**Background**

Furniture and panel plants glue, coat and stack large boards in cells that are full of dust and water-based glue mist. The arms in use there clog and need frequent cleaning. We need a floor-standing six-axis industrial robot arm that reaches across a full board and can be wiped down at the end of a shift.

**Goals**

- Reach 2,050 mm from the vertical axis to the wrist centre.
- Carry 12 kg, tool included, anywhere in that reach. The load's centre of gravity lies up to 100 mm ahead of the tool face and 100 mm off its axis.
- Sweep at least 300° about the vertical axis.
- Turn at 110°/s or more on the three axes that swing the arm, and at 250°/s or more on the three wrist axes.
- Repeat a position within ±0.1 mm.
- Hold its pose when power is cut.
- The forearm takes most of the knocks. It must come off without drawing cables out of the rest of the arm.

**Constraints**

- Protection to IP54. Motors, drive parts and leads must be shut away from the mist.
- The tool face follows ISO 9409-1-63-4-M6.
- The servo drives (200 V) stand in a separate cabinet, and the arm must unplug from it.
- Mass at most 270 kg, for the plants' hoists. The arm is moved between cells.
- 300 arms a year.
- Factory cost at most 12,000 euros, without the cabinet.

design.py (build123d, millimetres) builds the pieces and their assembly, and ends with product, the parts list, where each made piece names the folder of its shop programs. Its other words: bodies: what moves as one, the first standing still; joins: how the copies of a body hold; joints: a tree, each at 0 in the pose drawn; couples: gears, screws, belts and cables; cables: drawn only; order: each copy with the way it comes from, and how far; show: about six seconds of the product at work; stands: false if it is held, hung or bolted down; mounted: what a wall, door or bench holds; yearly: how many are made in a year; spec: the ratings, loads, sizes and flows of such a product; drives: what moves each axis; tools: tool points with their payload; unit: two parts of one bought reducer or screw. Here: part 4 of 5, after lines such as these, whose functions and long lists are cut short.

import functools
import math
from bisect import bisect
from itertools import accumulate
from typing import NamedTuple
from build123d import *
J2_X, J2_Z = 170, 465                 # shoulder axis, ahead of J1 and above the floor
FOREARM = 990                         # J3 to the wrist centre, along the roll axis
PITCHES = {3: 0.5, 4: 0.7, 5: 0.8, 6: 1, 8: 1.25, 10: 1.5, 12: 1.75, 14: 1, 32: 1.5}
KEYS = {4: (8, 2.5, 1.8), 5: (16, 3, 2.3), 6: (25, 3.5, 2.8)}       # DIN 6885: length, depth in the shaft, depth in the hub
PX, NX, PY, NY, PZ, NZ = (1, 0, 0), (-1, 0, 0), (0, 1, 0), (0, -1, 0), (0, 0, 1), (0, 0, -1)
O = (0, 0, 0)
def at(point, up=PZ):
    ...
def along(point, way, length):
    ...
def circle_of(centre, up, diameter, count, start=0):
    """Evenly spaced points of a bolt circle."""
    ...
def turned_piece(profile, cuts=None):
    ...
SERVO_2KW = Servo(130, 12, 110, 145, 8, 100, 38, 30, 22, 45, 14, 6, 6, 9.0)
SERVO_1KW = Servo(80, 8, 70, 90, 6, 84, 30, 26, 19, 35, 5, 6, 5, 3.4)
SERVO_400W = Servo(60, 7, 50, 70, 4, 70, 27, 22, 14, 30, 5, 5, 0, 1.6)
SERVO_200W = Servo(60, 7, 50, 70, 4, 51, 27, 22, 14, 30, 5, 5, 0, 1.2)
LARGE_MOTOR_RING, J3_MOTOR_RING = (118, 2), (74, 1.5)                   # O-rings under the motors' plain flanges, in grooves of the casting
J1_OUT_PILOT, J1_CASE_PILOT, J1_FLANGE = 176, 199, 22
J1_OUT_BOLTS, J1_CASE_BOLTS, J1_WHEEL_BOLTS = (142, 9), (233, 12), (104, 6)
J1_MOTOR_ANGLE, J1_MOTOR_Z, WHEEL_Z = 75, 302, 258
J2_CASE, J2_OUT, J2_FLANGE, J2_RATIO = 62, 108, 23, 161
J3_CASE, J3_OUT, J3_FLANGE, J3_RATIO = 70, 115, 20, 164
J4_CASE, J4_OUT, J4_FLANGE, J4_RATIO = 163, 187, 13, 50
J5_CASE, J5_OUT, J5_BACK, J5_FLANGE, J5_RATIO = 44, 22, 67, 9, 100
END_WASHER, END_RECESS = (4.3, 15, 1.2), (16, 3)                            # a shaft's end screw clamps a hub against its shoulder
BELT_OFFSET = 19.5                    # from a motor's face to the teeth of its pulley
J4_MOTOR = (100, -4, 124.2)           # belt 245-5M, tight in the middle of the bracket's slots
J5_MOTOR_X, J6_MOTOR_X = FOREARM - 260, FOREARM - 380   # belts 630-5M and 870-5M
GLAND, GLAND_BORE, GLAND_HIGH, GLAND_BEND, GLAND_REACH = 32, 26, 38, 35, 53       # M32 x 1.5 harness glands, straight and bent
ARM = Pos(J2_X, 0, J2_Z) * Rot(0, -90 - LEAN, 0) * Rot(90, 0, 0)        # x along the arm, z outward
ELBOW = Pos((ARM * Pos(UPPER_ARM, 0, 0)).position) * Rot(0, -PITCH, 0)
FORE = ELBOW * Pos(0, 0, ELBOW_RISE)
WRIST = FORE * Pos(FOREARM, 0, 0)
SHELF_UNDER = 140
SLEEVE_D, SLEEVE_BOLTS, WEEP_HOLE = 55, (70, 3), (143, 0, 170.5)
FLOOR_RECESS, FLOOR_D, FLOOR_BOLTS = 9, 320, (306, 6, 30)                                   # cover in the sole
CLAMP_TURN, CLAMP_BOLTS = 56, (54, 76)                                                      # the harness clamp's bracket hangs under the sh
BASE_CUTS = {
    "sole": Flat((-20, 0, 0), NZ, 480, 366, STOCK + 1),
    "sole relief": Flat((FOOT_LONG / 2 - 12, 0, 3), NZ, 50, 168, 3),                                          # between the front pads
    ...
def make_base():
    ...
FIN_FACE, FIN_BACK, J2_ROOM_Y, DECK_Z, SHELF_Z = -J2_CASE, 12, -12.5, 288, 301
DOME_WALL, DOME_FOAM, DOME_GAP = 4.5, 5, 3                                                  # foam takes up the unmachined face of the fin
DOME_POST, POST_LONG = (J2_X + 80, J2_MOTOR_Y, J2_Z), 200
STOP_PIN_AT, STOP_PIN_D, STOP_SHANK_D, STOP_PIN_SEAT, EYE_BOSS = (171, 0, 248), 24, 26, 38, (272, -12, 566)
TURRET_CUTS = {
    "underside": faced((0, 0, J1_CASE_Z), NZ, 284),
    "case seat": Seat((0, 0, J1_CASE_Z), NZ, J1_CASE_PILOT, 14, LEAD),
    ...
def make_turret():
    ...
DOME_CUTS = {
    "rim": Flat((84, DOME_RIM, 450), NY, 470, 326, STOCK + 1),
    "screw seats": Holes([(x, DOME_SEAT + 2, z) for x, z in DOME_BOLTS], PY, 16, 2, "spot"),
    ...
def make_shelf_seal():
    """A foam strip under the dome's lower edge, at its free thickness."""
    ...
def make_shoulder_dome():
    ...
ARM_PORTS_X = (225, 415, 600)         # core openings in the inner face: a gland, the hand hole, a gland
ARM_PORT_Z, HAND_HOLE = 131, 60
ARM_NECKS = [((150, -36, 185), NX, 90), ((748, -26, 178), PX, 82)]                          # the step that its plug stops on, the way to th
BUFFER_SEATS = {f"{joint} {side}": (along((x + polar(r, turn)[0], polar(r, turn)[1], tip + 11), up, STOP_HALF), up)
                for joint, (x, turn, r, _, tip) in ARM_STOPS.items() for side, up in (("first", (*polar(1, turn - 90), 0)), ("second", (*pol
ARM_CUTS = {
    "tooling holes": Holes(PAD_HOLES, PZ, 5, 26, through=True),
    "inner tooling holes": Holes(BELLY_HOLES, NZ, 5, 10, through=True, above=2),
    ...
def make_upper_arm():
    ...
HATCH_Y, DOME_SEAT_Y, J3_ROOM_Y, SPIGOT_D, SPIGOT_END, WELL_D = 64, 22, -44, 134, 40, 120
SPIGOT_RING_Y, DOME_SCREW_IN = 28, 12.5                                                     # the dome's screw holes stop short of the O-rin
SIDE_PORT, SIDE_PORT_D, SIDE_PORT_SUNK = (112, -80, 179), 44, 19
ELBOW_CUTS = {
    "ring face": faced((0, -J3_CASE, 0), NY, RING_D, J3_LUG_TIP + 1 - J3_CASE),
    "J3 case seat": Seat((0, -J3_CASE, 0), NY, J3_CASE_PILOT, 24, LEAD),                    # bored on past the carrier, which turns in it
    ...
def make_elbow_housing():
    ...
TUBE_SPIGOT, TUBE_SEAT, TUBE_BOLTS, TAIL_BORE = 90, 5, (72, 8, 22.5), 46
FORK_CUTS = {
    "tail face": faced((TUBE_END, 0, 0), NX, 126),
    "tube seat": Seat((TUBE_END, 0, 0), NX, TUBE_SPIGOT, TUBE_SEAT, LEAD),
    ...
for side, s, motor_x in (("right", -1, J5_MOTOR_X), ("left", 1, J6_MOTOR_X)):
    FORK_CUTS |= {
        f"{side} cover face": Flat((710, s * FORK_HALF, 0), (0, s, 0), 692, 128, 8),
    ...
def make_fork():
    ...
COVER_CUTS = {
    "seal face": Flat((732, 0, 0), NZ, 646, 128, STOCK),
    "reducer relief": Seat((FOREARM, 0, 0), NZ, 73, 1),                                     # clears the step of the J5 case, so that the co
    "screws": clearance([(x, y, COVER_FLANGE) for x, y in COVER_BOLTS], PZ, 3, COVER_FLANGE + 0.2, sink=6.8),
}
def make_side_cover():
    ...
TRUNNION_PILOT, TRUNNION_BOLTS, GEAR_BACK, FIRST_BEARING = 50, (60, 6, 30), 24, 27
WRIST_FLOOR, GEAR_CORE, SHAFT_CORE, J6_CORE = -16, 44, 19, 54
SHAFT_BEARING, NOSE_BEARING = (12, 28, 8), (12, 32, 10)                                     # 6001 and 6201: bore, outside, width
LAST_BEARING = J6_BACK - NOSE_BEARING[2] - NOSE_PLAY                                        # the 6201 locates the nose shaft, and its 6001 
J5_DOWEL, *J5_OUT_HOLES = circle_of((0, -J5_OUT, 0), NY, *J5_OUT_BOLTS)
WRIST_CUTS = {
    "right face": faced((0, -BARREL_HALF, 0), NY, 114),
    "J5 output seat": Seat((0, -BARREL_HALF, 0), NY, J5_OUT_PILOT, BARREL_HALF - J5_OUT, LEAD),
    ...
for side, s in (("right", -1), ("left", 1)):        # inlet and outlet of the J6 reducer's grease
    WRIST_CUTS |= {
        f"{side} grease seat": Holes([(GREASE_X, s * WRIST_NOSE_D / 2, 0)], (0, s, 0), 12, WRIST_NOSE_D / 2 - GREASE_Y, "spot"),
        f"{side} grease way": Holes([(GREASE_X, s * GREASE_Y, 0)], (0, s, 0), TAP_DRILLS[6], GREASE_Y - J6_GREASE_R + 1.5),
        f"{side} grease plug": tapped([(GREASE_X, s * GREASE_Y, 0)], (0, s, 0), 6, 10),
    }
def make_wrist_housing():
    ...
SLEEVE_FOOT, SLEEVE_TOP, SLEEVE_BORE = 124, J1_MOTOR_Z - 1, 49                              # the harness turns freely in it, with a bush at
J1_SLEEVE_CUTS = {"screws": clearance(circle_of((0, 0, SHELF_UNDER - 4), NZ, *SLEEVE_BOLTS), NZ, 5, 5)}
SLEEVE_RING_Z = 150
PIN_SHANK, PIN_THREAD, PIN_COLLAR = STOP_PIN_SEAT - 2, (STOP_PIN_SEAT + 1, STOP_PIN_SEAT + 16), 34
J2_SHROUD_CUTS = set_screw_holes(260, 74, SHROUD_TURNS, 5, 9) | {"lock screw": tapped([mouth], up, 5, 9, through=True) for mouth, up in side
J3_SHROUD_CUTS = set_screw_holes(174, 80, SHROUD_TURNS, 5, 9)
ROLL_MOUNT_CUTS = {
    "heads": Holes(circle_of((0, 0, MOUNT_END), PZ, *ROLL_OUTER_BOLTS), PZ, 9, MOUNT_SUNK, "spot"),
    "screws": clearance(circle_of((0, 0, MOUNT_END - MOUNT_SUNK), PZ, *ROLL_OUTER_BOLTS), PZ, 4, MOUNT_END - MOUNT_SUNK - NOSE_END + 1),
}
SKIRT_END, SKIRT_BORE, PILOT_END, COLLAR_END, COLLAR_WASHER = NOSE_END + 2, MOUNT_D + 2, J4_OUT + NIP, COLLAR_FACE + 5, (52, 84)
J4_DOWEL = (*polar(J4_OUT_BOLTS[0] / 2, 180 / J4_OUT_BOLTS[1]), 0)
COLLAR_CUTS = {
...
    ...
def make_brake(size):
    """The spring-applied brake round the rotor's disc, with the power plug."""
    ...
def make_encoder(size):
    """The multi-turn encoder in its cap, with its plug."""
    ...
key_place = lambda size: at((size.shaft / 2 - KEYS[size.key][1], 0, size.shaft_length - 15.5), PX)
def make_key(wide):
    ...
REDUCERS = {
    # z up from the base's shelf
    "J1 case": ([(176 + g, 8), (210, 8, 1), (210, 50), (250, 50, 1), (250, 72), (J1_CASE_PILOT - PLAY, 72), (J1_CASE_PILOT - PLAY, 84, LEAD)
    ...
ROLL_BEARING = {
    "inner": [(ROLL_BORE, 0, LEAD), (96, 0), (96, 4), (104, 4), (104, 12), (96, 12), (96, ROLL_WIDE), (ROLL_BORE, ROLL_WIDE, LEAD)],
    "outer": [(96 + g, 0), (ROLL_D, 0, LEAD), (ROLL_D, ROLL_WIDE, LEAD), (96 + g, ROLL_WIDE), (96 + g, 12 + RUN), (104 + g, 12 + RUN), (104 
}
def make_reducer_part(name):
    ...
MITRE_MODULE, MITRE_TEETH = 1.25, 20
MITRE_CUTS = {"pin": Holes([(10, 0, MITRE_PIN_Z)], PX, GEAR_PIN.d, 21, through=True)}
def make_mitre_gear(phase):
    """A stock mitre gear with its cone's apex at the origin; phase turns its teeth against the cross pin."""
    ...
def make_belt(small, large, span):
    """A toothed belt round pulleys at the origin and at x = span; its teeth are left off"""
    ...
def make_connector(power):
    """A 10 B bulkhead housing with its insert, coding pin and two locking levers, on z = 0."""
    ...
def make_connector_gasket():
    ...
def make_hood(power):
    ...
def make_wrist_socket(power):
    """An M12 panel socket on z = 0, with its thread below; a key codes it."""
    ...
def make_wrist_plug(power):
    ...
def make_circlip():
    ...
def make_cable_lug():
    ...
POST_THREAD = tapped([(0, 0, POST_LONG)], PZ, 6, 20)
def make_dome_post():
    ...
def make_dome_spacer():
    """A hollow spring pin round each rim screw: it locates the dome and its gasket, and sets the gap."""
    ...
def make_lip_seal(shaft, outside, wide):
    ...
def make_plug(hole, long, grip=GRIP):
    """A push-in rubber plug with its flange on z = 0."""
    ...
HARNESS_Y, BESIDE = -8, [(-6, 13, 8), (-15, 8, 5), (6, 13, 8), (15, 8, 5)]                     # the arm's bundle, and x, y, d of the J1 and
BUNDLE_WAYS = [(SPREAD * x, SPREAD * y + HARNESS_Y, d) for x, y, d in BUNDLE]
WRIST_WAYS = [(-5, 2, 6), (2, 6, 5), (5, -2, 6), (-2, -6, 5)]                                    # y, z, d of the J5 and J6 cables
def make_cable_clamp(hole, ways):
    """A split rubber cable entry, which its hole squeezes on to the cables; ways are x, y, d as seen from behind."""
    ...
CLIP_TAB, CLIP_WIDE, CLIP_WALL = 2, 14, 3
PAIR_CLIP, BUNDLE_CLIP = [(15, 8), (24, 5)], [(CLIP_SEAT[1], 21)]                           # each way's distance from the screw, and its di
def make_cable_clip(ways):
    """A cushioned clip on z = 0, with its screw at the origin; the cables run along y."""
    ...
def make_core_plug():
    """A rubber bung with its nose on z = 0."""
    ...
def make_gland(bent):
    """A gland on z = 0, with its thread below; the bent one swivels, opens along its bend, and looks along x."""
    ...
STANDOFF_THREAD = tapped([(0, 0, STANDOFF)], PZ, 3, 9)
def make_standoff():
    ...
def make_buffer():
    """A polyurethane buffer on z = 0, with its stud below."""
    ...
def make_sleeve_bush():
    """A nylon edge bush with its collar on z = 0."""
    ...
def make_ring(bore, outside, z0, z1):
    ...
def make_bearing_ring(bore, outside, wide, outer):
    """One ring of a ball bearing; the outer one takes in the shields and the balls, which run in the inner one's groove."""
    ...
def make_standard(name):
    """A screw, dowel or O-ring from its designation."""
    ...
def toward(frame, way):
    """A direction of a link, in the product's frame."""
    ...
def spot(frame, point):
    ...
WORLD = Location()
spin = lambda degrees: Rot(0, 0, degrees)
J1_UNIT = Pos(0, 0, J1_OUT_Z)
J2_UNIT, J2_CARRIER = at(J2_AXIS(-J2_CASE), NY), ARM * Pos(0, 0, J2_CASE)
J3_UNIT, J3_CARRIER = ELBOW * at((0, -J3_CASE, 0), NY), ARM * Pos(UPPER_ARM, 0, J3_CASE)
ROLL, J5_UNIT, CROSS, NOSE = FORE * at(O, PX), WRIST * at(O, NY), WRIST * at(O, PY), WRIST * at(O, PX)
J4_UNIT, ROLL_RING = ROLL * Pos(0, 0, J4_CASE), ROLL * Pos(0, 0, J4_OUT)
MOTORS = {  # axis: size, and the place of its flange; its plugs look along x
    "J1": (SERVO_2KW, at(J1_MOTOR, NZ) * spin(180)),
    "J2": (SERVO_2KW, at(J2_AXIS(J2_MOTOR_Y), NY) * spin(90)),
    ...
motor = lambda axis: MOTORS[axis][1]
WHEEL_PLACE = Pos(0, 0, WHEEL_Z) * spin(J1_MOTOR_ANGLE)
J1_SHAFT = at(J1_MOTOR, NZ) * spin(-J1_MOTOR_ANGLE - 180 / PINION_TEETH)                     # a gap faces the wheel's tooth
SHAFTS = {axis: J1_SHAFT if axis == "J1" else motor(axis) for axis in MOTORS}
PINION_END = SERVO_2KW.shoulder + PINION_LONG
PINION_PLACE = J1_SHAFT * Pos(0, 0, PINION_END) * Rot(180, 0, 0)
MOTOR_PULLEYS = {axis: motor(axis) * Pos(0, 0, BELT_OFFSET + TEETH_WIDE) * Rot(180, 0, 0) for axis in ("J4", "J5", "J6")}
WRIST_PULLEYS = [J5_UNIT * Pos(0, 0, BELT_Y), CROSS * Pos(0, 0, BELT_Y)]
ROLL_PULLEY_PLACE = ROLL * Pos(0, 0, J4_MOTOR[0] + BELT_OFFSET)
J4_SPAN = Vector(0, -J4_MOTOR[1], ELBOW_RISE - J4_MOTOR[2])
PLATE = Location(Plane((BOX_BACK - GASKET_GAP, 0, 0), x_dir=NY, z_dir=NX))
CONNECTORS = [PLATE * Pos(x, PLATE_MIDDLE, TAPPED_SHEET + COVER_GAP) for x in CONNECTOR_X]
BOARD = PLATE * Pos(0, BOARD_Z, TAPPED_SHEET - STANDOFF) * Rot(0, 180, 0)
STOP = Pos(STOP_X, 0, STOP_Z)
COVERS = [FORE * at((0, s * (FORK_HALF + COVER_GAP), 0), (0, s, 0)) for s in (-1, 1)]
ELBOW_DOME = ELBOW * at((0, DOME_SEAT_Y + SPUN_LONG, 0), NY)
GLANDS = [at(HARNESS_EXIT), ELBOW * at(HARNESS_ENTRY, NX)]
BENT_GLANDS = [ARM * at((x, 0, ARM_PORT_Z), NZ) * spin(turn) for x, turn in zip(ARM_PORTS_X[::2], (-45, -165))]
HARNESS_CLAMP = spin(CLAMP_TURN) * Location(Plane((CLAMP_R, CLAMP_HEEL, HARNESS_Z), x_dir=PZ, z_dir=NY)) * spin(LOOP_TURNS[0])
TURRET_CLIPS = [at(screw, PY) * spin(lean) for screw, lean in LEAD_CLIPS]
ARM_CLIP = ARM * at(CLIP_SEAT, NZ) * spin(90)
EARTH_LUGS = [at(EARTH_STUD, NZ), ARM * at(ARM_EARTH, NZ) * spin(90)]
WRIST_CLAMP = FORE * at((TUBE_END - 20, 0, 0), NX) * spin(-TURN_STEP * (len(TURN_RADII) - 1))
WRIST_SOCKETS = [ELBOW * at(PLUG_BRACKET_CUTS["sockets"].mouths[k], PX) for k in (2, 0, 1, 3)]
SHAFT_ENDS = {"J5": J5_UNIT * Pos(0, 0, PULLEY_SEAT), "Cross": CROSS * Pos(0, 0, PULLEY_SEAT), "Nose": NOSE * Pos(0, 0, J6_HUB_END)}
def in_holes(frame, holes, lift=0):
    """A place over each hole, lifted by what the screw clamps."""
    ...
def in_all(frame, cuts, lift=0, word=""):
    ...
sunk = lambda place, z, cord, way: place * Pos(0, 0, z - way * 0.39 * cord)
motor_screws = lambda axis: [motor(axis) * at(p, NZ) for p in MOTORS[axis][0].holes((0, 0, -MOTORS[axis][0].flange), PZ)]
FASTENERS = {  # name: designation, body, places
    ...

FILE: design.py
    "J1 inlet plug": ("ISO4026 M12x12", "base", in_holes(WORLD, BASE_CUTS["grease inlet"])),
    "J1 sleeve O-ring": ("ORING 52x1.5", "base", [Pos(0, 0, SLEEVE_RING_Z)]),
    "Stop block screw": ("ISO4762 M8x20", "base", in_holes(STOP, STOP_BLOCK_CUTS["screws"])),
    "J1 sleeve screw": ("ISO4762 M5x12", "base", in_holes(WORLD, J1_SLEEVE_CUTS["screws"])),
    "J1 carrier screw": ("ISO4762 M12x40", "base", [at(p, NZ) for p in circle_of((0, 0, SHELF_UNDER), PZ, *J1_OUT_BOLTS)]),
    "J1 dowel": ("ISO2338 10x20", "base", in_holes(J1_UNIT, REDUCERS["J1 carrier"][1]["dowel"], -10)),
    "J1 carrier O-ring": ("ORING 104x3", "base", [sunk(J1_UNIT, 0, 3, -1)]),
    "J1 case O-ring": ("ORING 204x3", "turret", [sunk(J1_UNIT, 72, 3, 1)]),
    "J1 case screw": ("ISO4762 M10x35", "turret", in_holes(WORLD, TURRET_CUTS["case screws"], J1_FLANGE)),
    "Centre gear screw": ("ISO4762 M5x20", "J1 input", in_holes(WHEEL_PLACE, CENTRE_GEAR_CUTS["screws"])),
    "Pinion screw": ("ISO4762 M6x18", "J1 rotor", [J1_SHAFT * Pos(0, 0, PINION_END + 3)]),
    "J1 motor O-ring": ("ORING 118x2", "turret", [sunk(motor("J1"), 0, LARGE_MOTOR_RING[1], -1)]),
    "J1 motor screw": ("ISO4762 M8x25", "turret", motor_screws("J1")),
    "J1 grease plug": ("ISO4026 M8x8", "turret", in_holes(WORLD, TURRET_CUTS["J1 grease plugs"], 1.5)),
    "Tooling plug": ("ISO4026 M10x10", "turret", in_holes(WORLD, TURRET_CUTS["tooling plugs"], -0.5)),
    "Lead clip screw": ("ISO4762 M5x10", "turret", in_holes(WORLD, TURRET_CUTS["clip screws"], CLIP_TAB)),
    "J2 case O-ring": ("ORING 210x2", "turret", [sunk(J2_UNIT, 0, 2, -1)]),
    "J2 case screw": ("ISO4762 M8x40", "turret", in_holes(WORLD, TURRET_CUTS["J2 case screws"], J2_FLANGE)),
    "J2 shroud screw": ("ISO4026 M5x8", "turret", in_all(at((J2_X, 0, J2_Z), NY), J2_SHROUD_CUTS, 0, "set")),
    "J2 shroud lock screw": ("ISO4762 M5x10", "turret", in_all(at((J2_X, 0, J2_Z), NY), J2_SHROUD_CUTS, 2, "lock")),
    "J2 gear screw": ("ISO4762 M6x80", "J2 rotor", [J2_UNIT * Pos(0, 0, 34)]),
    "J2 motor O-ring": ("ORING 118x2", "turret", [sunk(motor("J2"), 0, LARGE_MOTOR_RING[1], -1)]),
    "J2 motor screw": ("ISO4762 M8x25", "turret", motor_screws("J2")),
    "J2 grease plug": ("ISO4026 M8x8", "turret", in_holes(WORLD, TURRET_CUTS["J2 grease inlet"])),
    "Shoulder dome screw": ("ISO4762 M6x25", "turret", [p for seat in ("screw seats", "post head") for p in in_holes(WORLD, DOME_CUTS[seat], -DOME_CUTS[seat].depth)]),
    "J2 carrier O-ring": ("ORING 100x3", "upper arm", [sunk(J2_CARRIER, 46, 3, 1)]),
    "J2 dowel": ("ISO2338 10x20", "upper arm", in_holes(J2_CARRIER, REDUCERS["J2 carrier"][1]["dowel"], -10)),
    "J2 inner screw": ("ISO4762 M12x70", "upper arm", in_holes(ARM, ARM_CUTS["J2 inner screws"])),
    "J2 outer screw": ("ISO4762 M10x65", "upper arm", in_holes(ARM, ARM_CUTS["J2 outer screws"])),
    "J2 floor screw": ("ISO4762 M10x25", "upper arm", in_holes(ARM, ARM_CUTS["J2 floor screws"])),
    "Arm hole plug": ("ISO4026 M6x6", "upper arm", in_holes(ARM, ARM_CUTS["clamp screws"], -10) + in_holes(ARM, ARM_CUTS["tooling plugs"], -0.5)),
    "Grease outlet plug": ("ISO4026 M8x8", "upper arm", in_holes(ARM, ARM_CUTS["grease outlets"], -0.5)),
    "Arm clip screw": ("ISO4762 M5x10", "upper arm", in_holes(ARM, ARM_CUTS["clip screw"], CLIP_TAB)),
    "Arm earth stud": ("ISO4762 M5x10", "upper arm", in_holes(ARM, ARM_CUTS["earth stud"], 1.6)),
    "J3 carrier O-ring": ("ORING 58x2", "upper arm", [sunk(J3_CARRIER, 45, 2, 1)]),
    "J3 dowel": ("ISO2338 8x16", "upper arm", in_holes(J3_CARRIER, REDUCERS["J3 carrier"][1]["dowel"], -8)),
    "J3 rib screw": ("ISO4762 M10x70", "upper arm", in_holes(ARM, ARM_CUTS["J3 rib screws"])),
    "J3 floor screw": ("ISO4762 M10x25", "upper arm", in_holes(ARM, ARM_CUTS["J3 floor screws"])),
    "J3 case O-ring": ("ORING 133x1.5", "elbow", [sunk(J3_UNIT, 0, 1.5, -1)]),
    "J3 case screw": ("ISO4762 M6x35", "elbow", in_holes(ELBOW, ELBOW_CUTS["J3 case screws"], J3_FLANGE)),
    "J3 shroud screw": ("ISO4026 M5x8", "elbow", in_all(ELBOW * at(O, NY), J3_SHROUD_CUTS, 0.5)),
    "J3 gear screw": ("ISO4762 M5x55", "J3 rotor", [J3_UNIT * Pos(0, 0, 34)]),
    "J3 motor O-ring": ("ORING 74x1.5", "elbow", [sunk(motor("J3"), 0, J3_MOTOR_RING[1], -1)]),
    "J3 motor screw": ("ISO4762 M6x18", "elbow", motor_screws("J3")),
    "J3 grease plug": ("ISO4026 M6x6", "elbow", in_holes(ELBOW, ELBOW_CUTS["J3 grease inlet"])),
    "Elbow dome O-ring": ("ORING 131x1.5", "elbow", [ELBOW * at((0, SPIGOT_RING_Y, 0), PY)]),
    "Elbow dome screw": ("ISO7380 M4x8", "elbow", in_all(ELBOW_DOME, ELBOW_DOME_CUTS)),
    "Elbow cover screw": ("ISO7380 M4x10", "elbow", in_holes(ELBOW, ELBOW_CUTS["hatch screws"], COVER_GAP + SHEET)),
    "J4 motor screw": ("ISO4762 M4x12", "elbow", motor_screws("J4")),
    "J4 bracket screw": ("ISO4762 M5x12", "elbow", in_holes(ELBOW, ELBOW_CUTS["bracket screws"], TAPPED_SHEET)),
    "Plug bracket screw": ("ISO4762 M4x12", "elbow", in_holes(ELBOW, ELBOW_CUTS["plug bracket screws"], TAPPED_SHEET)),
    "J4 case screw": ("ISO4762 M4x25", "elbow", in_holes(ELBOW, ELBOW_CUTS["J4 case screws"], J4_FLANGE)),
    "Roll bearing screw": ("ISO4762 M4x40", "elbow", in_holes(ROLL, ROLL_MOUNT_CUTS["screws"])),
    "Roll pulley screw": ("ISO4026 M4x6", "J4 input", in_all(ROLL_PULLEY_PLACE, ROLL_PULLEY.cuts, -1)),
    **{f"{axis} pulley screw": ("ISO4026 M4x6", f"{axis} rotor", in_all(place, MOTOR_PULLEY.cuts, 0, "1") + in_all(place, MOTOR_PULLEY.cuts, -2, "2"))
       for axis, place in MOTOR_PULLEYS.items()},                                           # one on the key, one on the shaft
    "Collar screw": ("ISO4762 M6x50", "forearm", in_holes(ROLL, COLLAR_CUTS["output screws"], SHEET)),
    "J4 dowel": ("ISO2338 5x12", "forearm", [ROLL_RING * Pos(along(J4_DOWEL, NZ, 6))]),
    "J4 sleeve screw": ("ISO4762 M3x8", "forearm", in_holes(ROLL, J4_SLEEVE_CUTS["screws"])),
    "Tube screw": ("ISO4762 M5x18", "forearm", in_all(ROLL, FOREARM_TUBE_CUTS, 0, "collar screw")),
    "Collar dowel": ("ISO2338 4x10", "forearm", in_holes(ROLL, COLLAR_CUTS["dowel"], -5)),
    "Fork dowel": ("ISO2338 6x16", "forearm", in_holes(ROLL, FOREARM_TUBE_CUTS["fork dowel"], -8)),
    "Cover ring screw": ("ISO4026 M3x5", "forearm", in_all(ROLL, SCREW_COVER_CUTS, 0, "set screw")),
    "Fork screw": ("ISO4762 M6x35", "forearm", in_holes(FORE, FORK_CUTS["tube screws"], 25)),
    "J5 motor screw": ("ISO4762 M4x12", "forearm", motor_screws("J5")),
    "J6 motor screw": ("ISO4762 M4x12", "forearm", motor_screws("J6")),
    "J5 plate screw": ("ISO4762 M4x12", "forearm", in_holes(FORE, FORK_CUTS["right plate screws"], TAPPED_SHEET)),
    "J6 plate screw": ("ISO4762 M4x12", "forearm", in_holes(FORE, FORK_CUTS["left plate screws"], TAPPED_SHEET)),
    "J5 case screw": ("ISO4762 M3x16", "forearm", in_holes(FORE, FORK_CUTS["right tip screws"], J5_FLANGE)),
    "Cap screw": ("ISO4762 M3x16", "forearm", in_holes(FORE, FORK_CUTS["left tip screws"], J5_FLANGE)),
    "Side cover screw": ("ISO10642 M3x10", "forearm", [p for place in COVERS for p in in_holes(place, COVER_CUTS["screws"])]),
    **{f"{shaft} end screw": ("ISO7380 M4x10", body, [SHAFT_ENDS[shaft] * Pos(0, 0, END_WASHER[2])])
       for shaft, body in zip(SHAFT_ENDS, ("J5 input", "cross shaft", "J6 input"))},
    "Cross gear pin": ("ISO2338 3x18", "cross shaft", in_holes(CROSS, MITRE_CUTS["pin"], -19)),
    "Nose gear pin": ("ISO2338 3x18", "J6 input", in_holes(NOSE, MITRE_CUTS["pin"], -19)),
    "J5 output screw": ("ISO4762 M5x16", "wrist", [WRIST * at((x, WRIST_FLOOR, z), PY) for x, _, z in J5_OUT_HOLES]),
    "J5 dowel": ("ISO2338 5x12", "wrist", in_holes(WRIST, WRIST_CUTS["J5 dowel"], -6)),
    "J6 dowel": ("ISO2338 4x10", "flange", in_holes(NOSE, REDUCERS["J6 output"][1]["dowel"], -5)),
    "Trunnion screw": ("ISO4762 M4x12", "wrist", in_holes(CROSS, TRUNNION_CUTS["screws"])),
    "Wrist grease plug": ("ISO4026 M6x8", "wrist", in_all(WRIST, WRIST_CUTS, 2, "grease plug") + in_all(WRIST, WRIST_CUTS, -0.5, "let plug")),
    "Nose ring screw": ("ISO4762 M3x35", "wrist", in_holes(NOSE, NOSE_RING_CUTS["screws"])),
    "Flange screw": ("ISO4762 M5x20", "flange", in_holes(NOSE, TOOL_FLANGE_CUTS["screws"])),
}


def fitted(name):
    designation, _, places = FASTENERS[name]
    return [place * make_standard(designation) for place in places]


def of_motors(make, *axes):
    """One part of each of these motors, which are of one size."""
    part = make(MOTORS[axes[0]][0])
    return [(SHAFTS[axis] if make is make_rotor else motor(axis)) * part for axis in axes]


if __name__ == "__main__":
    right_bracket, left_bracket, end_washer = make_right_bracket(), make_left_bracket(), make_ring(*END_WASHER[:2], 0, END_WASHER[2])
    side_cover, cover_gasket, motor_plate = make_side_cover(), make_cover_gasket(), make_motor_plate()
    motor_pulley, wrist_pulley = make_motor_pulley(), make_wrist_pulley()
    buffer, gland, bent_gland, standoff, spacer = make_buffer(), make_gland(False), make_gland(True), make_standoff(), make_dome_spacer()
    buffers = [STOP * at((0, s * STOP_WEB / 2, STOP_BUFFER_Z), (0, s, 0)) for s in (-1, 1)] + [ARM * at(*seat) for seat in BUFFER_SEATS.values()]
    earth_lug, earth_washer, core_plug = make_cable_lug(), make_ring(5.3, 10, 1, 1.6), make_core_plug()
    sleeve_bush, lead_clip = make_sleeve_bush(), make_cable_clip(PAIR_CLIP)
    shaft_inner, shaft_outer = make_bearing_ring(*SHAFT_BEARING, False), make_bearing_ring(*SHAFT_BEARING, True)
    shaft_bearings = [CROSS * Pos(0, 0, FIRST_BEARING), CROSS * Pos(0, 0, SECOND_BEARING), NOSE * Pos(0, 0, FIRST_BEARING)]
    assembly = Compound(children=[
        WORLD * make_base(),  # Base-1
        *[spin(turn) * right_bracket for turn in (0, 180)],  # Right bracket
        *[spin(turn) * left_bracket for turn in (0, 180)],  # Left bracket
        PLATE * Pos(0, 0, -GASKET_GAP) * make_plate_gasket(),  # Plate gasket-1
        PLATE * make_connector_plate(),  # Connector plate-1
        *[place * Pos(0, 0, -COVER_GAP) * make_connector_gasket() for place in CONNECTORS],  # Connector gasket
        CONNECTORS[0] * make_connector(True),  # Power connector-1
        CONNECTORS[0] * make_hood(True),  # Power hood-1
        CONNECTORS[1] * make_connector(False),  # Connector-1
        CONNECTORS[1] * make_hood(False),  # Connector hood-1
        *[place * Rot(180, 0, 0) * standoff for place in in_holes(PLATE, CONNECTOR_PLATE_CUTS["standoffs"])],  # Standoff
        BOARD * make_battery_board(),  # Battery board-1
        *[place * earth_lug for place in EARTH_LUGS],  # Earth lug
        *[place * earth_washer for place in EARTH_LUGS],  # Earth washer
        Pos(0, 0, FLOOR_RECESS - GASKET) * make_floor_gasket(),  # Floor gasket-1
        Pos(0, 0, FLOOR_RECESS - GASKET_GAP - SHEET) * make_floor_cover(),  # Floor cover-1
        STOP * make_stop_block(),  # Stop block-1
        *[place * buffer for place in buffers],  # Stop buffer
        WORLD * make_j1_sleeve(),  # J1 sleeve-1
        spin(CLAMP_TURN) * make_clamp_bracket(),  # Clamp bracket-1
        HARNESS_CLAMP * make_cable_clamp(SLEEVE_BORE, BUNDLE_WAYS + BESIDE),  # Harness clamp-1
        *[place * sleeve_bush for place in (Pos(0, 0, SLEEVE_TOP), at((0, 0, SLEEVE_FOOT), NZ))],  # Sleeve bush
        J1_UNIT * make_reducer_part("J1 carrier"),  # J1 carrier-1
        J1_UNIT * make_reducer_part("J1 case"),  # J1 case-1
        J1_UNIT * spin(J1_MOTOR_ANGLE) * make_reducer_part("J1 input"),  # J1 input-1
        WHEEL_PLACE * make_centre_gear(),  # Centre gear-1
        Pos(0, 0, WHEEL_Z + 20) * make_bearing_ring(65, 85, 10, False),  # Gear bearing inner-1
        Pos(0, 0, WHEEL_Z + 20) * make_bearing_ring(65, 85, 10, True),  # Gear bearing outer-1
        at((0, 0, 298), NZ) * make_lip_seal(SLEEVE_D, 72, 8),  # Sleeve seal-1
        WORLD * make_turret(),  # Turret-1
        Pos(STOP_PIN_AT) * make_stop_pin(),  # Stop pin-1
        *of_motors(make_stator, "J1", "J2"),  # Large stator
        *of_motors(make_rotor, "J1", "J2"),  # Large rotor
        *of_motors(make_brake, "J1", "J2"),  # Large brake
        *of_motors(make_encoder, "J1", "J2"),  # Large encoder
        *[SHAFTS[axis] * key_place(MOTORS[axis][0]) * make_key(SERVO_2KW.key) for axis in ("J1", "J2", "J3")],  # Key
        *[SHAFTS[axis] * key_place(MOTORS[axis][0]) * make_key(MOTOR_PULLEY.key) for axis in MOTOR_PULLEYS],  # Motor key
        *[frame * at((WRIST_PULLEY.bore / 2 - KEYS[WRIST_KEY][1], 0, WRIST_KEY_Z), PX) * make_key(WRIST_KEY) for frame in (J5_UNIT, CROSS)],  # Wrist key
        *[place * end_washer for place in SHAFT_ENDS.values()],  # End washer
        PINION_PLACE * make_pinion(),  # Pinion-1
        J1_SHAFT * make_ring(6.6, 30, PINION_END, PINION_END + 3),  # Pinion washer-1
        J2_UNIT * make_reducer_part("J2 case"),  # J2 case-1
        J2_CARRIER * make_reducer_part("J2 carrier"),  # J2 carrier-1
        J2_UNIT * spin(90) * make_reducer_part("J2 input"),  # J2 input-1
        at((J2_X, 0, J2_Z), NY) * make_j2_shroud(),  # J2 shroud-1
        at((0, FIN_BACK + DOME_FOAM - 0.2, 0), NY) * make_dome_gasket(),  # Dome gasket-1
        *[place * spacer for place in in_holes(WORLD, TURRET_CUTS["dome screws"])],  # Dome spacer
        at(DOME_POST, PY) * make_dome_post(),  # Dome post-1
        WORLD * make_shoulder_dome(),  # Shoulder dome-1
        WORLD * make_shelf_seal(),  # Shelf seal-1
        *[place * lead_clip for place in TURRET_CLIPS],  # Lead clip
        *[place * gland for place in GLANDS],  # Gland
        ARM * make_upper_arm(),  # Upper arm-1
        *[place * bent_gland for place in BENT_GLANDS],  # Bent gland
        ARM * at((ARM_PORTS_X[1], 0, ARM_PORT_Z), NZ) * make_plug(HAND_HOLE, 8),  # Arm plug-1
        *[ARM * at(step, way) * core_plug for step, way, _ in ARM_NECKS],  # Core plug
        ARM_CLIP * make_cable_clip(BUNDLE_CLIP),  # Arm clip-1
        J3_CARRIER * make_reducer_part("J3 carrier"),  # J3 carrier-1
        J3_UNIT * make_reducer_part("J3 case"),  # J3 case-1
        J3_UNIT * spin(90) * make_reducer_part("J3 input"),  # J3 input-1
        ELBOW * at(O, NY) * make_j3_shroud(),  # J3 shroud-1
        ELBOW * make_elbow_housing(),  # Elbow housing-1
        *of_motors(make_stator, "J3"),  # J3 stator
        *of_motors(make_rotor, "J3"),  # J3 rotor
        *of_motors(make_brake, "J3"),  # J3 brake
        *of_motors(make_encoder, "J3"),  # J3 encoder
        ELBOW_DOME * make_elbow_dome(),  # Elbow dome-1
        ELBOW * at((0, HATCH_Y + COVER_GASKET, 0), NY) * make_elbow_gasket(),  # Elbow gasket-1
        ELBOW * at((0, HATCH_Y + COVER_GAP + SHEET, 0), NY) * make_elbow_cover(),  # Elbow cover-1
        ELBOW * at(along(SIDE_PORT, PY, SIDE_PORT_SUNK), NY) * make_plug(SIDE_PORT_D, 6),  # Port plug-1
        ELBOW * make_motor_bracket(),  # Motor bracket-1
        ELBOW * make_plug_bracket(),  # Plug bracket-1
        *[place * make_wrist_socket(True) for place in WRIST_SOCKETS[::2]],  # Motor socket
        *[place * make_wrist_plug(True) for place in WRIST_SOCKETS[::2]],  # Motor plug
        *[place * make_wrist_socket(False) for place in WRIST_SOCKETS[1::2]],  # Encoder socket
        *[place * make_wrist_plug(False) for place in WRIST_SOCKETS[1::2]],  # Encoder plug
        *of_motors(make_stator, "J4"),  # J4 stator
        *of_motors(make_rotor, "J4"),  # J4 rotor
        *of_motors(make_brake, "J4"),  # J4 brake
        *of_motors(make_encoder, "J4"),  # J4 encoder
        *[place * motor_pulley for place in MOTOR_PULLEYS.values()],  # Motor pulley
        ROLL_PULLEY_PLACE * make_roll_pulley(),  # Roll pulley-1
        ELBOW * Location(Plane(along(J4_MOTOR, PX, BELT_OFFSET), J4_SPAN, PX)) * make_belt(MOTOR_PULLEY, ROLL_PULLEY, J4_SPAN.length),  # J4 belt-1
        J4_UNIT * make_reducer_part("J4 case"),  # J4 case-1
        J4_UNIT * make_reducer_part("J4 output"),  # J4 output-1
        J4_UNIT * make_reducer_part("J4 input"),  # J4 input-1
        ROLL * make_roll_spacer(),  # Roll spacer-1
        ROLL * make_roll_mount(),  # Roll mount-1
        ROLL_RING * turned_piece(ROLL_BEARING["outer"]),  # Roll bearing outer-1
        ROLL_RING * turned_piece(ROLL_BEARING["inner"]),  # Roll bearing inner-1
        ROLL * make_collar(),  # Collar-1
        ROLL * Pos(0, 0, COLLAR_END) * make_collar_washer(),  # Collar washer-1
        ROLL * make_j4_sleeve(),  # J4 sleeve-1
        ROLL * make_forearm_tube(),  # Forearm tube-1

        WRIST_CLAMP * make_cable_clamp(TAIL_BORE, WRIST_WAYS),  # Wrist clamp-1
        ROLL * make_screw_cover(),  # Screw cover-1
        FORE * make_fork(),  # Fork-1
        *[place * Pos(0, 0, -COVER_GAP) * cover_gasket for place in COVERS],  # Cover gasket
        *[place * side_cover for place in COVERS],  # Side cover
        *[motor(axis) * motor_plate for axis in ("J5", "J6")],  # Motor plate
        *of_motors(make_stator, "J5", "J6"),  # Wrist stator
        *of_motors(make_rotor, "J5", "J6"),  # Wrist rotor
        *of_motors(make_brake, "J5", "J6"),  # Wrist brake
        *of_motors(make_encoder, "J5", "J6"),  # Wrist encoder
        *[place * wrist_pulley for place in WRIST_PULLEYS],  # Wrist pulley
        FORE * at((J5_MOTOR_X, -BELT_Y, 0), NY) * make_belt(MOTOR_PULLEY, WRIST_PULLEY, FOREARM - J5_MOTOR_X),  # J5 belt-1
        FORE * at((J6_MOTOR_X, BELT_Y, 0), PY) * make_belt(MOTOR_PULLEY, WRIST_PULLEY, FOREARM - J6_MOTOR_X),  # J6 belt-1
        J5_UNIT * make_reducer_part("J5 case"),  # J5 case-1
        J5_UNIT * make_reducer_part("J5 output"),  # J5 output-1
        J5_UNIT * make_reducer_part("J5 input"),  # J5 input-1
        CROSS * make_bearing_cap(),  # Bearing cap-1
        CROSS * Pos(0, 0, SUPPORT_BEARING) * make_bearing_ring(40, 62, 12, False),  # Support bearing inner-1
        CROSS * Pos(0, 0, SUPPORT_BEARING) * make_bearing_ring(40, 62, 12, True),  # Support bearing outer-1
        WRIST * make_wrist_housing(),  # Wrist housing-1
        CROSS * make_trunnion(),  # Trunnion-1
        *[place * shaft_inner for place in shaft_bearings],  # Shaft bearing inner
        *[place * shaft_outer for place in shaft_bearings],  # Shaft bearing outer
        CROSS * make_circlip(),  # Circlip-1
        CROSS * make_ring(SHAFT_BEARING[0], TRACK_D, SECOND_BEARING + SHAFT_BEARING[2], BELT_Y),  # Seal track-1
        CROSS * at((0, 0, TRUNNION_END), NZ) * make_lip_seal(TRACK_D, SHAFT_BEARING[1], 7),  # Cross seal-1
        NOSE * Pos(0, 0, LAST_BEARING) * make_bearing_ring(*NOSE_BEARING, False),  # Nose bearing inner-1
        NOSE * Pos(0, 0, LAST_BEARING) * make_bearing_ring(*NOSE_BEARING, True),  # Nose bearing outer-1
        CROSS * make_cross_shaft(),  # Cross shaft-1
        CROSS * make_mitre_gear(180 / MITRE_TEETH),  # Cross gear-1
        NOSE * make_mitre_gear(0),  # Nose gear-1
        NOSE * make_nose_shaft(),  # Nose shaft-1
        NOSE * make_reducer_part("J6 case"),  # J6 case-1
        NOSE * make_reducer_part("J6 output"),  # J6 output-1
        NOSE * make_reducer_part("J6 input"),  # J6 input-1
        NOSE * make_nose_ring(),  # Nose ring-1
        NOSE * Pos(0, 0, NOSE_SEAL + 7) * Rot(180, 0, 0) * make_lip_seal(50, 62, 7),  # Flange seal-1
        NOSE * make_tool_flange(),  # Tool flange-1
        *fitted("Bracket screw"),  # Bracket screw
        *fitted("Plate screw"),  # Plate screw
        *fitted("Connector screw"),  # Connector screw
        *fitted("Board screw"),  # Board screw
        *fitted("Earth screw"),  # Earth screw
        *fitted("Earth stud"),  # Earth stud
        *fitted("Clamp bracket screw"),  # Clamp bracket screw
        *fitted("Floor cover screw"),  # Floor cover screw
        *fitted("J1 inlet plug"),  # J1 inlet plug
        *fitted("J1 sleeve O-ring"),  # J1 sleeve O-ring
        *fitted("Stop block screw"),  # Stop block screw
        *fitted("J1 sleeve screw"),  # J1 sleeve screw
        *fitted("J1 carrier screw"),  # J1 carrier screw
        *fitted("J1 dowel"),  # J1 dowel
        *fitted("J1 carrier O-ring"),  # J1 carrier O-ring
        *fitted("J1 case O-ring"),  # J1 case O-ring
        *fitted("J1 case screw"),  # J1 case screw
        *fitted("Centre gear screw"),  # Centre gear screw
        *fitted("Pinion screw"),  # Pinion screw
        *fitted("J1 motor O-ring"),  # J1 motor O-ring
        *fitted("J1 motor screw"),  # J1 motor screw
        *fitted("J1 grease plug"),  # J1 grease plug
        *fitted("Tooling plug"),  # Tooling plug
        *fitted("Lead clip screw"),  # Lead clip screw
        *fitted("J2 case O-ring"),  # J2 case O-ring
        *fitted("J2 case screw"),  # J2 case screw
        *fitted("J2 shroud screw"),  # J2 shroud screw
        *fitted("J2 shroud lock screw"),  # J2 shroud lock screw
        *fitted("J2 gear screw"),  # J2 gear screw
        *fitted("J2 motor O-ring"),  # J2 motor O-ring
        *fitted("J2 motor screw"),  # J2 motor screw
        *fitted("J2 grease plug"),  # J2 grease plug
        *fitted("Shoulder dome screw"),  # Shoulder dome screw
        *fitted("J2 carrier O-ring"),  # J2 carrier O-ring
        *fitted("J2 dowel"),  # J2 dowel
        *fitted("J2 inner screw"),  # J2 inner screw
        *fitted("J2 outer screw"),  # J2 outer screw
        *fitted("J2 floor screw"),  # J2 floor screw
        *fitted("Arm hole plug"),  # Arm hole plug
        *fitted("Grease outlet plug"),  # Grease outlet plug
        *fitted("Arm clip screw"),  # Arm clip screw
        *fitted("Arm earth stud"),  # Arm earth stud
        *fitted("J3 carrier O-ring"),  # J3 carrier O-ring
        *fitted("J3 dowel"),  # J3 dowel
        *fitted("J3 rib screw"),  # J3 rib screw
        *fitted("J3 floor screw"),  # J3 floor screw
        *fitted("J3 case O-ring"),  # J3 case O-ring
        *fitted("J3 case screw"),  # J3 case screw
        *fitted("J3 shroud screw"),  # J3 shroud screw
        *fitted("J3 gear screw"),  # J3 gear screw
        *fitted("J3 motor O-ring"),  # J3 motor O-ring
        *fitted("J3 motor screw"),  # J3 motor screw
        *fitted("J3 grease plug"),  # J3 grease plug
        *fitted("Elbow dome O-ring"),  # Elbow dome O-ring
        *fitted("Elbow dome screw"),  # Elbow dome screw
        *fitted("Elbow cover screw"),  # Elbow cover screw
        *fitted("J4 motor screw"),  # J4 motor screw
        *fitted("J4 bracket screw"),  # J4 bracket screw
        *fitted("J4 case screw"),  # J4 case screw
        *fitted("Roll bearing screw"),  # Roll bearing screw
        *fitted("Plug bracket screw"),  # Plug bracket screw
        *fitted("Roll pulley screw"),  # Roll pulley screw
        *fitted("J4 pulley screw"),  # J4 pulley screw
        *fitted("J5 pulley screw"),  # J5 pulley screw
        *fitted("J6 pulley screw"),  # J6 pulley screw
        *fitted("Collar screw"),  # Collar screw
        *fitted("J4 dowel"),  # J4 dowel
        *fitted("J4 sleeve screw"),  # J4 sleeve screw
        *fitted("Tube screw"),  # Tube screw
        *fitted("Collar dowel"),  # Collar dowel
        *fitted("Fork dowel"),  # Fork dowel
        *fitted("Cover ring screw"),  # Cover ring screw
        *fitted("Fork screw"),  # Fork screw
        *fitted("J5 motor screw"),  # J5 motor screw
        *fitted("J6 motor screw"),  # J6 motor screw
        *fitted("J5 plate screw"),  # J5 plate screw
        *fitted("J6 plate screw"),  # J6 plate screw
        *fitted("J5 case screw"),  # J5 case screw
        *fitted("Cap screw"),  # Cap screw
        *fitted("Side cover screw"),  # Side cover screw
        *fitted("J5 end screw"),  # J5 end screw
        *fitted("Cross end screw"),  # Cross end screw
        *fitted("Nose end screw"),  # Nose end screw
        *fitted("Cross gear pin"),  # Cross gear pin
        *fitted("Nose gear pin"),  # Nose gear pin
        *fitted("J5 dowel"),  # J5 dowel
        *fitted("J6 dowel"),  # J6 dowel
        *fitted("J5 output screw"),  # J5 output screw
        *fitted("Trunnion screw"),  # Trunnion screw
        *fitted("Wrist grease plug"),  # Wrist grease plug
        *fitted("Nose ring screw"),  # Nose ring screw
        *fitted("Flange screw"),  # Flange screw
    ])


# ================================================================ product
WHITE, SLATE = "#f2f2f4 paint", "#565d6b paint"
# The A356 castings are heat-treated to T6, the ductile iron is grade 500-7, the 42CrMo4 is bought hardened and tempered, and the foam is closed-cell EPDM
MADE = {  # name: material, finish
    "Base": ("cast iron", SLATE), "Right bracket": ("mild steel S235", SLATE), "Left bracket": ("mild steel S235", SLATE),
    "Connector plate": ("mild steel S235", SLATE), "Plate gasket": ("rubber NBR", "black rubber"), "Battery board": ("FR4", "green plastic"),
    "Floor cover": ("mild steel S235", "zinc steel"), "Floor gasket": ("rubber NBR", "black rubber"),
    "Stop block": ("steel C45", "blackened steel"), "Stop pin": ("alloy steel 42CrMo4", "zinc steel"), "J1 sleeve": ("steel C45", "blackened steel"),
    "Centre gear": ("case-hardening steel 16MnCr5", "steel"), "Pinion": ("case-hardening steel 16MnCr5", "steel"),
    "Turret": ("ductile iron", WHITE), "Shoulder dome": ("aluminium A356", WHITE), "Dome gasket": ("foam", "#d8d8da rubber"),
    "J2 shroud": ("aluminium 6061-T6", WHITE), "Upper arm": ("ductile iron", WHITE), "J3 shroud": ("aluminium 6061-T6", WHITE),
    "Elbow housing": ("aluminium A356", WHITE), "Elbow dome": ("aluminium 5052-H32", WHITE), "Elbow cover": ("aluminium 5052-H32", WHITE),
    "Elbow gasket": ("rubber NBR", "#d8d8da rubber"), "Motor bracket": ("mild steel S235", "zinc steel"), "Motor plate": ("mild steel S235", "zinc steel"),
    "Motor pulley": ("aluminium 6061-T6", "aluminium"), "Roll pulley": ("aluminium 6061-T6", "aluminium"), "Wrist pulley": ("aluminium 6061-T6", "aluminium"),
    "Collar": ("aluminium 6061-T6", WHITE), "J4 sleeve": ("acetal (POM)", "white plastic"), "Forearm tube": ("aluminium 6061-T6", WHITE),
    "Screw cover": ("aluminium 6061-T6", WHITE), "Fork": ("aluminium A356", WHITE), "Side cover": ("aluminium A356", WHITE),
    "Cover gasket": ("rubber NBR", "#d8d8da rubber"), "Bearing cap": ("aluminium 6061-T6", "aluminium"), "Wrist housing": ("aluminium A356", WHITE),
    "Trunnion": ("steel C45", "blackened steel"), "Cross shaft": ("steel C45", "steel"), "Nose shaft": ("steel C45", "steel"),
    "Nose ring": ("aluminium 6061-T6", WHITE), "Tool flange": ("steel C45", "blackened steel"),
    "Roll mount": ("steel C45", "blackened steel"), "Plug bracket": ("mild steel S235", "zinc steel"), "Roll spacer": ("steel C45", "blackened steel"),
    "Collar washer": ("structural steel S355", "zinc steel"), "Clamp bracket": ("mild steel S235", "zinc steel"),
}
REDUCER_NAMES = {  # axis: name, and grams of case, output and input
    "J1": ("hollow cycloidal reducer RV-100C, 36.75:1", 7600, 10800, 1100), "J2": ("cycloidal reducer RV-110E, 161:1", 5900, 11100, 400),
    "J3": ("cycloidal reducer RV-42N, 164:1", 2200, 3900, 200), "J4": ("hollow strain wave reducer size 25, 50:1, with input bearings, without output bearing", 650, 450, 550),
    "J5": ("strain wave reducer size 20, 100:1, crossed-roller output, keyed input shaft on its own bearings", 600, 420, 220),
    "J6": ("strain wave reducer size 17, 80:1, crossed-roller output", 370, 150, 130),
}
MOTOR_NAMES = {
    "Large": (SERVO_2KW, "AC servomotor 200 V 2 kW, 9.55 N m, 2000 rpm rated and 3500 at most, shaft seal, 24 V brake, multi-turn encoder, thermal protector"),
    "J3": (SERVO_1KW, "AC servomotor 200 V 1 kW, 3.18 N m, 3000 rpm rated and 5000 at most, shaft seal, 24 V brake, multi-turn encoder, thermal protector"),
    "J4": (SERVO_400W, "AC servomotor 200 V 400 W, 1.27 N m, 3000 rpm rated and 6000 at most, 24 V brake, multi-turn encoder, thermal protector"),
    "Wrist": (SERVO_200W, "AC servomotor 200 V 200 W, 0.64 N m, 3000 rpm rated and 6000 at most, 24 V brake, multi-turn encoder, thermal protector"),
}
MOTOR_SHARES = {"stator": (0.56, "#26272b paint"), "rotor": (0.22, "steel"), "brake": (0.18, "#26272b paint"), "encoder": (0.04, "black plastic")}
bought = lambda name, material, finish, grams, **more: {"bought": name, "material": material, "finish": finish, "grams": grams, **more}
stud = lambda d, long: [{"male": True, "d": d, "pitch": PITCHES[d], "from": [0, 0, 0], "to": [0, 0, -long]}]
pieces = {name: {"folder": name.lower().replace(" ", "_"), "material": material, "finish": finish} for name, (material, finish) in MADE.items()}
pieces |= {name: {"bought": designation} for name, (designation, _, _) in FASTENERS.items()}
for name in ("Side cover screw", "Elbow dome screw", "Elbow cover screw", "Shoulder dome screw", "Wrist grease plug", "J2 inner screw", "J2 floor screw", "J3 floor screw",
             "J2 shroud lock screw", "Grease outlet plug", "J1 grease plug", "J2 shroud screw", "J3 shroud screw", "Cover ring screw"):
    pieces[name]["finish"] = WHITE
pieces["Stop pin"]["threads"] = [{"male": True, "d": 12, "pitch": PITCHES[12], "from": [0, 0, PIN_THREAD[0]], "to": [0, 0, PIN_THREAD[1]]}]
pieces["Turret"]["threads"] = thread(TURRET_CUTS["stop pin"])
for name, (_, cuts) in REDUCERS.items():
    title, *grams = REDUCER_NAMES[name[:2]]
    pieces[name] = bought(title, "steel", "steel", grams[{"case": 0, "input": 2}.get(name[3:], 1)],
                          threads=[t for holes in cuts.values() if getattr(holes, "kind", "") == "tap" for t in thread(holes)])
for group, (size, title) in MOTOR_NAMES.items():
    for part, (share, finish) in MOTOR_SHARES.items():
        pieces[f"{group} {part}"] = bought(title, "steel", finish, round(1000 * size.kg * share))
    if size.end_screw:
        pieces[f"{group} rotor"]["threads"] = thread(end_thread(size))
for ring in ("inner", "outer"):
    pieces[f"Shaft bearing {ring}"] = {"bought": "BEARING 6001"}                            # these two sizes are shielded and greased for life
    pieces[f"Nose bearing {ring}"] = {"bought": "BEARING 6201"}
    pieces[f"Roll bearing {ring}"] = bought("sealed crossed-roller bearing RB 8016, 80 x 120 x 16, C 30.1 kN, C0 42.1 kN", "steel", "steel", 300 if ring == "inner" else 400)
    pieces[f"Gear bearing {ring}"] = bought("ball bearing 6813, 65 x 85 x 10", "steel", "steel", 50 if ring == "inner" else 80)
    pieces[f"Support bearing {ring}"] = bought("ball bearing 6908-2RS, 40 x 62 x 12", "steel", "steel", 40 if ring == "inner" else 70)
POWER_CONNECTOR = "heavy-duty connector 10 B, bulkhead housing and hood, coded, pin modules with 9 contacts of 40 A and 12 of 10 A and earth, 830 V"
SIGNAL_CONNECTOR = "heavy-duty connector 10 B, bulkhead housing and hood, coded, socket insert with 42 contacts, 250 V 10 A"
for kind, title in (("Motor", "M12 power connector, 6 poles, M-coded, 630 V 8 A, panel socket and plug"), ("Encoder", "M12 screened connector, 8 poles, A-coded, panel socket and plug")):
    pieces[f"{kind} socket"] = bought(title, "brass C360", "zinc steel", 15, threads=stud(PLUG_THREAD, 10))
    pieces[f"{kind} plug"] = bought(title, "PA6", "black plastic", 14)
pieces |= {
    "Power connector": bought(POWER_CONNECTOR, "aluminium A380", "#8a90a0 paint", 240),
    "Power hood": bought(POWER_CONNECTOR, "aluminium A380", "#8a90a0 paint", 180),
    "Connector": bought(SIGNAL_CONNECTOR, "aluminium A380", "#8a90a0 paint", 210),
    "Connector hood": bought(SIGNAL_CONNECTOR, "aluminium A380", "#8a90a0 paint", 150),
    "Connector gasket": bought("flange gasket for a 10 B bulkhead housing", "rubber NBR", "black rubber", 3),
    "Stop buffer": bought("polyurethane buffer 20 x 8, M6 stud", "steel", "black rubber", 8, threads=stud(6, 6.5)),
    "Sleeve seal": bought("radial lip seal 55 x 72 x 8", "rubber NBR", "black rubber", 22),
    "Flange seal": bought("radial lip seal 50 x 62 x 7", "rubber NBR", "black rubber", 12),
    "Cross seal": bought("radial lip seal 16 x 28 x 7", "rubber NBR", "black rubber", 5),
    "Seal track": bought("hardened and ground inner ring IR 12 x 16 x 13", "steel", "steel", 9),
    "Sleeve bush": bought("push-in cable edge bush 49", "PA6", "black plastic", 5),
    "Gland": bought("conduit gland M32 x 1.5 for NW 26, with seal and strain relief", "brass C360", "zinc steel", 120, threads=stud(GLAND, 9)),
    "Bent gland": bought("conduit gland M32 x 1.5 for NW 26, with seal and strain relief, 90 degree bend, split, swivelling", "PA6", "#d8d8da plastic", 60, threads=stud(GLAND, 9)),
    "Standoff": bought("blind self-clinching standoff M3 x 16", "steel", "zinc steel", 1.5, threads=thread(STANDOFF_THREAD)),
    "Dome spacer": bought("slotted spring pin ISO 8752 10 x 10", "spring steel", "zinc steel", 3),
    "Arm plug": bought("blanking plug 60", "rubber EPDM", "#d8d8da rubber", 38),
    "Core plug": bought("push-in core plug 42", "rubber EPDM", "#e6e6e8 rubber", 20),
    "Lead clip": bought("cushioned cable clip M5, for two cables of 8 and 5", "PA6", "black plastic", 5),
    "Arm clip": bought("cushioned cable clip M5, for a bundle of 21", "PA6", "black plastic", 7),
    "Port plug": bought("blanking plug 44", "rubber EPDM", "#e6e6e8 rubber", 15),
    "Shelf seal": bought("self-adhesive EPDM foam strip, 6 thick", "foam", "#d8d8da rubber", 2),
    "Earth lug": bought("ring cable lug M5, 2.5 mm2", "copper", "zinc steel", 2),
    "Earth washer": bought("serrated lock washer DIN 6798 A 5.3", "spring steel", "zinc steel", 0.3),
    "Harness clamp": bought("split cable entry seal 49 with strain relief, thirteen ways", "rubber EPDM", "black rubber", 26),
    "Wrist clamp": bought("split cable entry seal 46 with strain relief, four ways", "rubber EPDM", "black rubber", 28),
    "Dome post": bought("hexagon spacer M6 x 200, male and female", "steel", "zinc steel", 135, threads=stud(6, 9) + thread(POST_THREAD)),
    "Key": bought("parallel key DIN 6885 A 6 x 6 x 25", "steel", "steel", 7),
    "Motor key": bought("parallel key DIN 6885 A 5 x 5 x 16", "steel", "steel", 3),
    "Wrist key": bought("parallel key DIN 6885 A 4 x 4 x 8", "steel", "steel", 1),
    "End washer": bought("hardened shaft end washer 4.3 x 15 x 1.2", "steel", "blackened steel", 1.5),
    "Pinion washer": bought("shaft end washer 6.6 x 30 x 3", "steel", "blackened steel", 16),
    "Circlip": bought("internal circlip DIN 472 28 x 1.2", "spring steel", "blackened steel", 2, flexible=True),
    "J4 belt": bought("timing belt HTD 245-5M-9", "rubber CR", "black rubber", 9),
    "J5 belt": bought("timing belt HTD 630-5M-9", "rubber CR", "black rubber", 21),
    "J6 belt": bought("timing belt HTD 870-5M-9", "rubber CR", "black rubber", 29),
    "Cross gear": bought("hardened mitre gear, module 1.25, 20 teeth, bore 8, first of a lapped pair", "steel", "steel", 28),
    "Nose gear": bought("hardened mitre gear, module 1.25, 20 teeth, bore 8, second of a lapped pair", "steel", "steel", 28),
}


def named(*items):
    """Copies by name: "Fork" is Fork-1, and "Key 2 3" is Key-2 and Key-3."""
    out = []
    for item in items:
        words = item.split()
        numbers = [w for w in words[1:] if w.isdigit()]
        name = " ".join(words[:len(words) - len(numbers)])
        out += [f"{name}-{k}" for k in numbers or range(1, len(FASTENERS[name][2]) + 1 if name in FASTENERS else 2)]
    return out


def motor_parts(group, number=1, parts=("stator", "brake", "encoder")):
    return [f"{group} {part} {number}" for part in parts]


bodies = {
    "base": named("Base", "Right bracket 1 2", "Left bracket 1 2", "Plate gasket", "Connector plate", "Connector gasket 1 2", "Connector",
                  "Connector hood", "Power connector", "Power hood", "Battery board", "Sleeve bush 1 2", "Clamp bracket",
                  "Standoff 1 2 3 4", "Earth lug", "Earth washer", "Floor gasket", "Floor cover", "Stop block", "Stop buffer 1 2", "J1 sleeve", "Harness clamp",
                  "J1 carrier"),
    "turret": named("Turret", "J1 case", "Gear bearing outer", "Sleeve seal", "Stop pin", *motor_parts("Large", 1), *motor_parts("Large", 2), "J2 case", "J2 shroud",
                    "Dome gasket", "Dome spacer 1 2 3", "Dome post", "Shelf seal", "Shoulder dome", "Gland 1", "Lead clip 1 2"),
    "J1 input": named("J1 input", "Centre gear", "Gear bearing inner"),
    "J1 rotor": named("Large rotor 1", "Key 1", "Pinion", "Pinion washer"),
    "J2 rotor": named("Large rotor 2", "Key 2", "J2 input"),
    "upper arm": named("Upper arm", "J2 carrier", "J3 carrier", "Bent gland 1 2", "Arm plug", "Core plug 1 2", "Arm clip", "Earth lug 2", "Earth washer 2",
                       "Stop buffer 3 4 5 6"),
    "elbow": named("Elbow housing", "J3 case", "J3 shroud", *motor_parts("J3"), "Elbow dome", "Elbow gasket", "Elbow cover", "Port plug", "Gland 2",
                   "Motor bracket", *motor_parts("J4"), "J4 belt", "J4 case", "Roll spacer", "Roll mount", "Roll bearing outer",
                   "Plug bracket", "Motor socket 1 2", "Motor plug 1 2", "Encoder socket 1 2", "Encoder plug 1 2"),
    "J3 rotor": named("J3 rotor", "Key 3", "J3 input"),
    "J4 rotor": named("J4 rotor", "Motor pulley 1", "Motor key 1"),
    "J4 input": named("J4 input", "Roll pulley"),
    "forearm": named("Fork", "J4 output", "Roll bearing inner", "Collar", "Collar washer", "J4 sleeve", "Forearm tube", "Wrist clamp", "Screw cover", "Cover gasket 1 2", "Side cover 1 2", "Motor plate 1 2",
                     *motor_parts("Wrist", 1), *motor_parts("Wrist", 2), "J5 belt", "J6 belt", "J5 case", "Bearing cap", "Support bearing outer"),
    "J5 rotor": named("Wrist rotor 1", "Motor pulley 2", "Motor key 2"),
    "J6 rotor": named("Wrist rotor 2", "Motor pulley 3", "Motor key 3"),
    "J5 input": named("J5 input", "Wrist pulley 1", "Wrist key 1", "End washer 1"),
    "wrist": named("Wrist housing", "J5 output", "Trunnion", "Support bearing inner", "Shaft bearing outer 1 2 3", "Nose bearing outer", "Circlip", "Cross seal",
                   "J6 case", "Nose ring", "Flange seal"),
    "cross shaft": named("Cross shaft", "Cross gear", "Wrist pulley 2", "Wrist key 2", "End washer 2", "Seal track", "Shaft bearing inner 1 2"),
    "J6 input": named("Nose shaft", "Nose gear", "J6 input", "End washer 3", "Shaft bearing inner 3", "Nose bearing inner"),
    "flange": named("Tool flange", "J6 output"),
}
for name, (_, body, _) in FASTENERS.items():
    bodies[body] += named(name)


def hinge(name, on_body, moves, place, way=PZ, **more):
    return {"name": name, "type": "hinge", "on": on_body, "moves": moves, "at": spot(place, O), "axis": toward(place, way), **more}


def put(frame, way, travel, *items):
    return {"put": [c for item in items for c in ([item] if item[0] == "@" else named(item))], "from": toward(frame, way), "travel": travel}


def drive(*names, travel=90):
    """Steps that set fasteners along their own axes: one step for all that point one way."""
    steps = []
    for name in names:
        ways = {}
        for copy, place in zip(named(name), FASTENERS[name][2]):
            ways.setdefault(tuple(toward(place, PZ)), []).append(copy)
        steps += [{"put": copies, "from": list(way), "travel": travel} for way, copies in ways.items()]
    return steps


first = lambda *items: {"put": named(*items)}
group = lambda name, *steps: {"group": name, "steps": list(steps)}
whole_motor = lambda kind, number=1: first(*motor_parts(kind, number, MOTOR_SHARES))
belted = lambda name: {"put": named(name), "in_place": "threaded"}      # a closed belt is slipped over its pulleys, and its motor slid back to tighten it
stretched = lambda name: {"put": named(name), "in_place": "opened"}     # an O-ring is stretched over the edge of its groove
bearing = lambda number: (f"Shaft bearing inner {number}", f"Shaft bearing outer {number}")


def geared_motor(axis, kind, number, key, *gear):
    return group(f"{axis} motor", whole_motor(kind, number), put(SHAFTS[axis], PX, 90, f"Key {key}"),
                 *(put(SHAFTS[axis], PZ, 130, part) for part in gear), *drive("Pinion screw" if axis == "J1" else f"{axis} gear screw"))


def belt_motor(axis, kind, number, mount, pulley_number):
    return group(f"{axis} motor", whole_motor(kind, number), put(motor(axis), PZ, 110, mount), *drive(f"{axis} motor screw", travel=130),
                 put(motor(axis), PX, 70, f"Motor key {pulley_number}"), put(motor(axis), PZ, 50, f"Motor pulley {pulley_number}"), *drive(f"{axis} pulley screw"))


def keyed_pulley(frame, number, shaft):
    return [put(frame, PZ, 30, f"Wrist key {number}"), put(frame, PZ, 40, f"Wrist pulley {number}"), put(frame, PZ, 30, f"End washer {number}"), *drive(f"{shaft} end screw")]


order = [
    first("Base"),
    put(WORLD, PZ, 100, "J1 carrier O-ring"),
    group("J1 reducer", first("J1 case", "J1 carrier", "J1 input"), put(WORLD, NZ, 30, "J1 dowel"), put(WORLD, PZ, 60, "Centre gear"), *drive("Centre gear screw"),
          put(WORLD, PZ, 40, "Gear bearing inner", "Gear bearing outer"), put(WORLD, PZ, 80, "J1 case O-ring")),
    group("turret", first("Turret"), put(WORLD, NZ, 90, "Sleeve seal"), put(WORLD, NZ, 140, "@J1 reducer"), *drive("J1 case screw"), put(WORLD, NZ, 90, "Stop pin")),
    put(WORLD, PZ, 120, "@turret"),
    group("J1 sleeve", first("J1 sleeve"), stretched("J1 sleeve O-ring")),
    *drive("J1 carrier screw", travel=190), put(WORLD, NZ, 320, "@J1 sleeve"), *drive("J1 sleeve screw", travel=170),
    group("harness clamp", first("Clamp bracket"), put(HARNESS_CLAMP, PZ, 30, "Harness clamp")),
    put(WORLD, NZ, 170, "Sleeve bush 2"), put(WORLD, NZ, 170, "@harness clamp"), *drive("Clamp bracket screw", travel=170),
    put(WORLD, NZ, 170, "Earth lug"), put(WORLD, NZ, 170, "Earth washer"), *drive("Earth stud", travel=170),
    {"put": named("Sleeve bush"), "path": [[0, 0, 40], [0, 260, 0]]},
    put(WORLD, PZ, 60, "Stop block"), *drive("Stop block screw"), put(WORLD, NY, 200, "Stop buffer 1"), put(WORLD, PY, 200, "Stop buffer 2"),
    geared_motor("J1", "Large", 1, 1, "Pinion", "Pinion washer"),
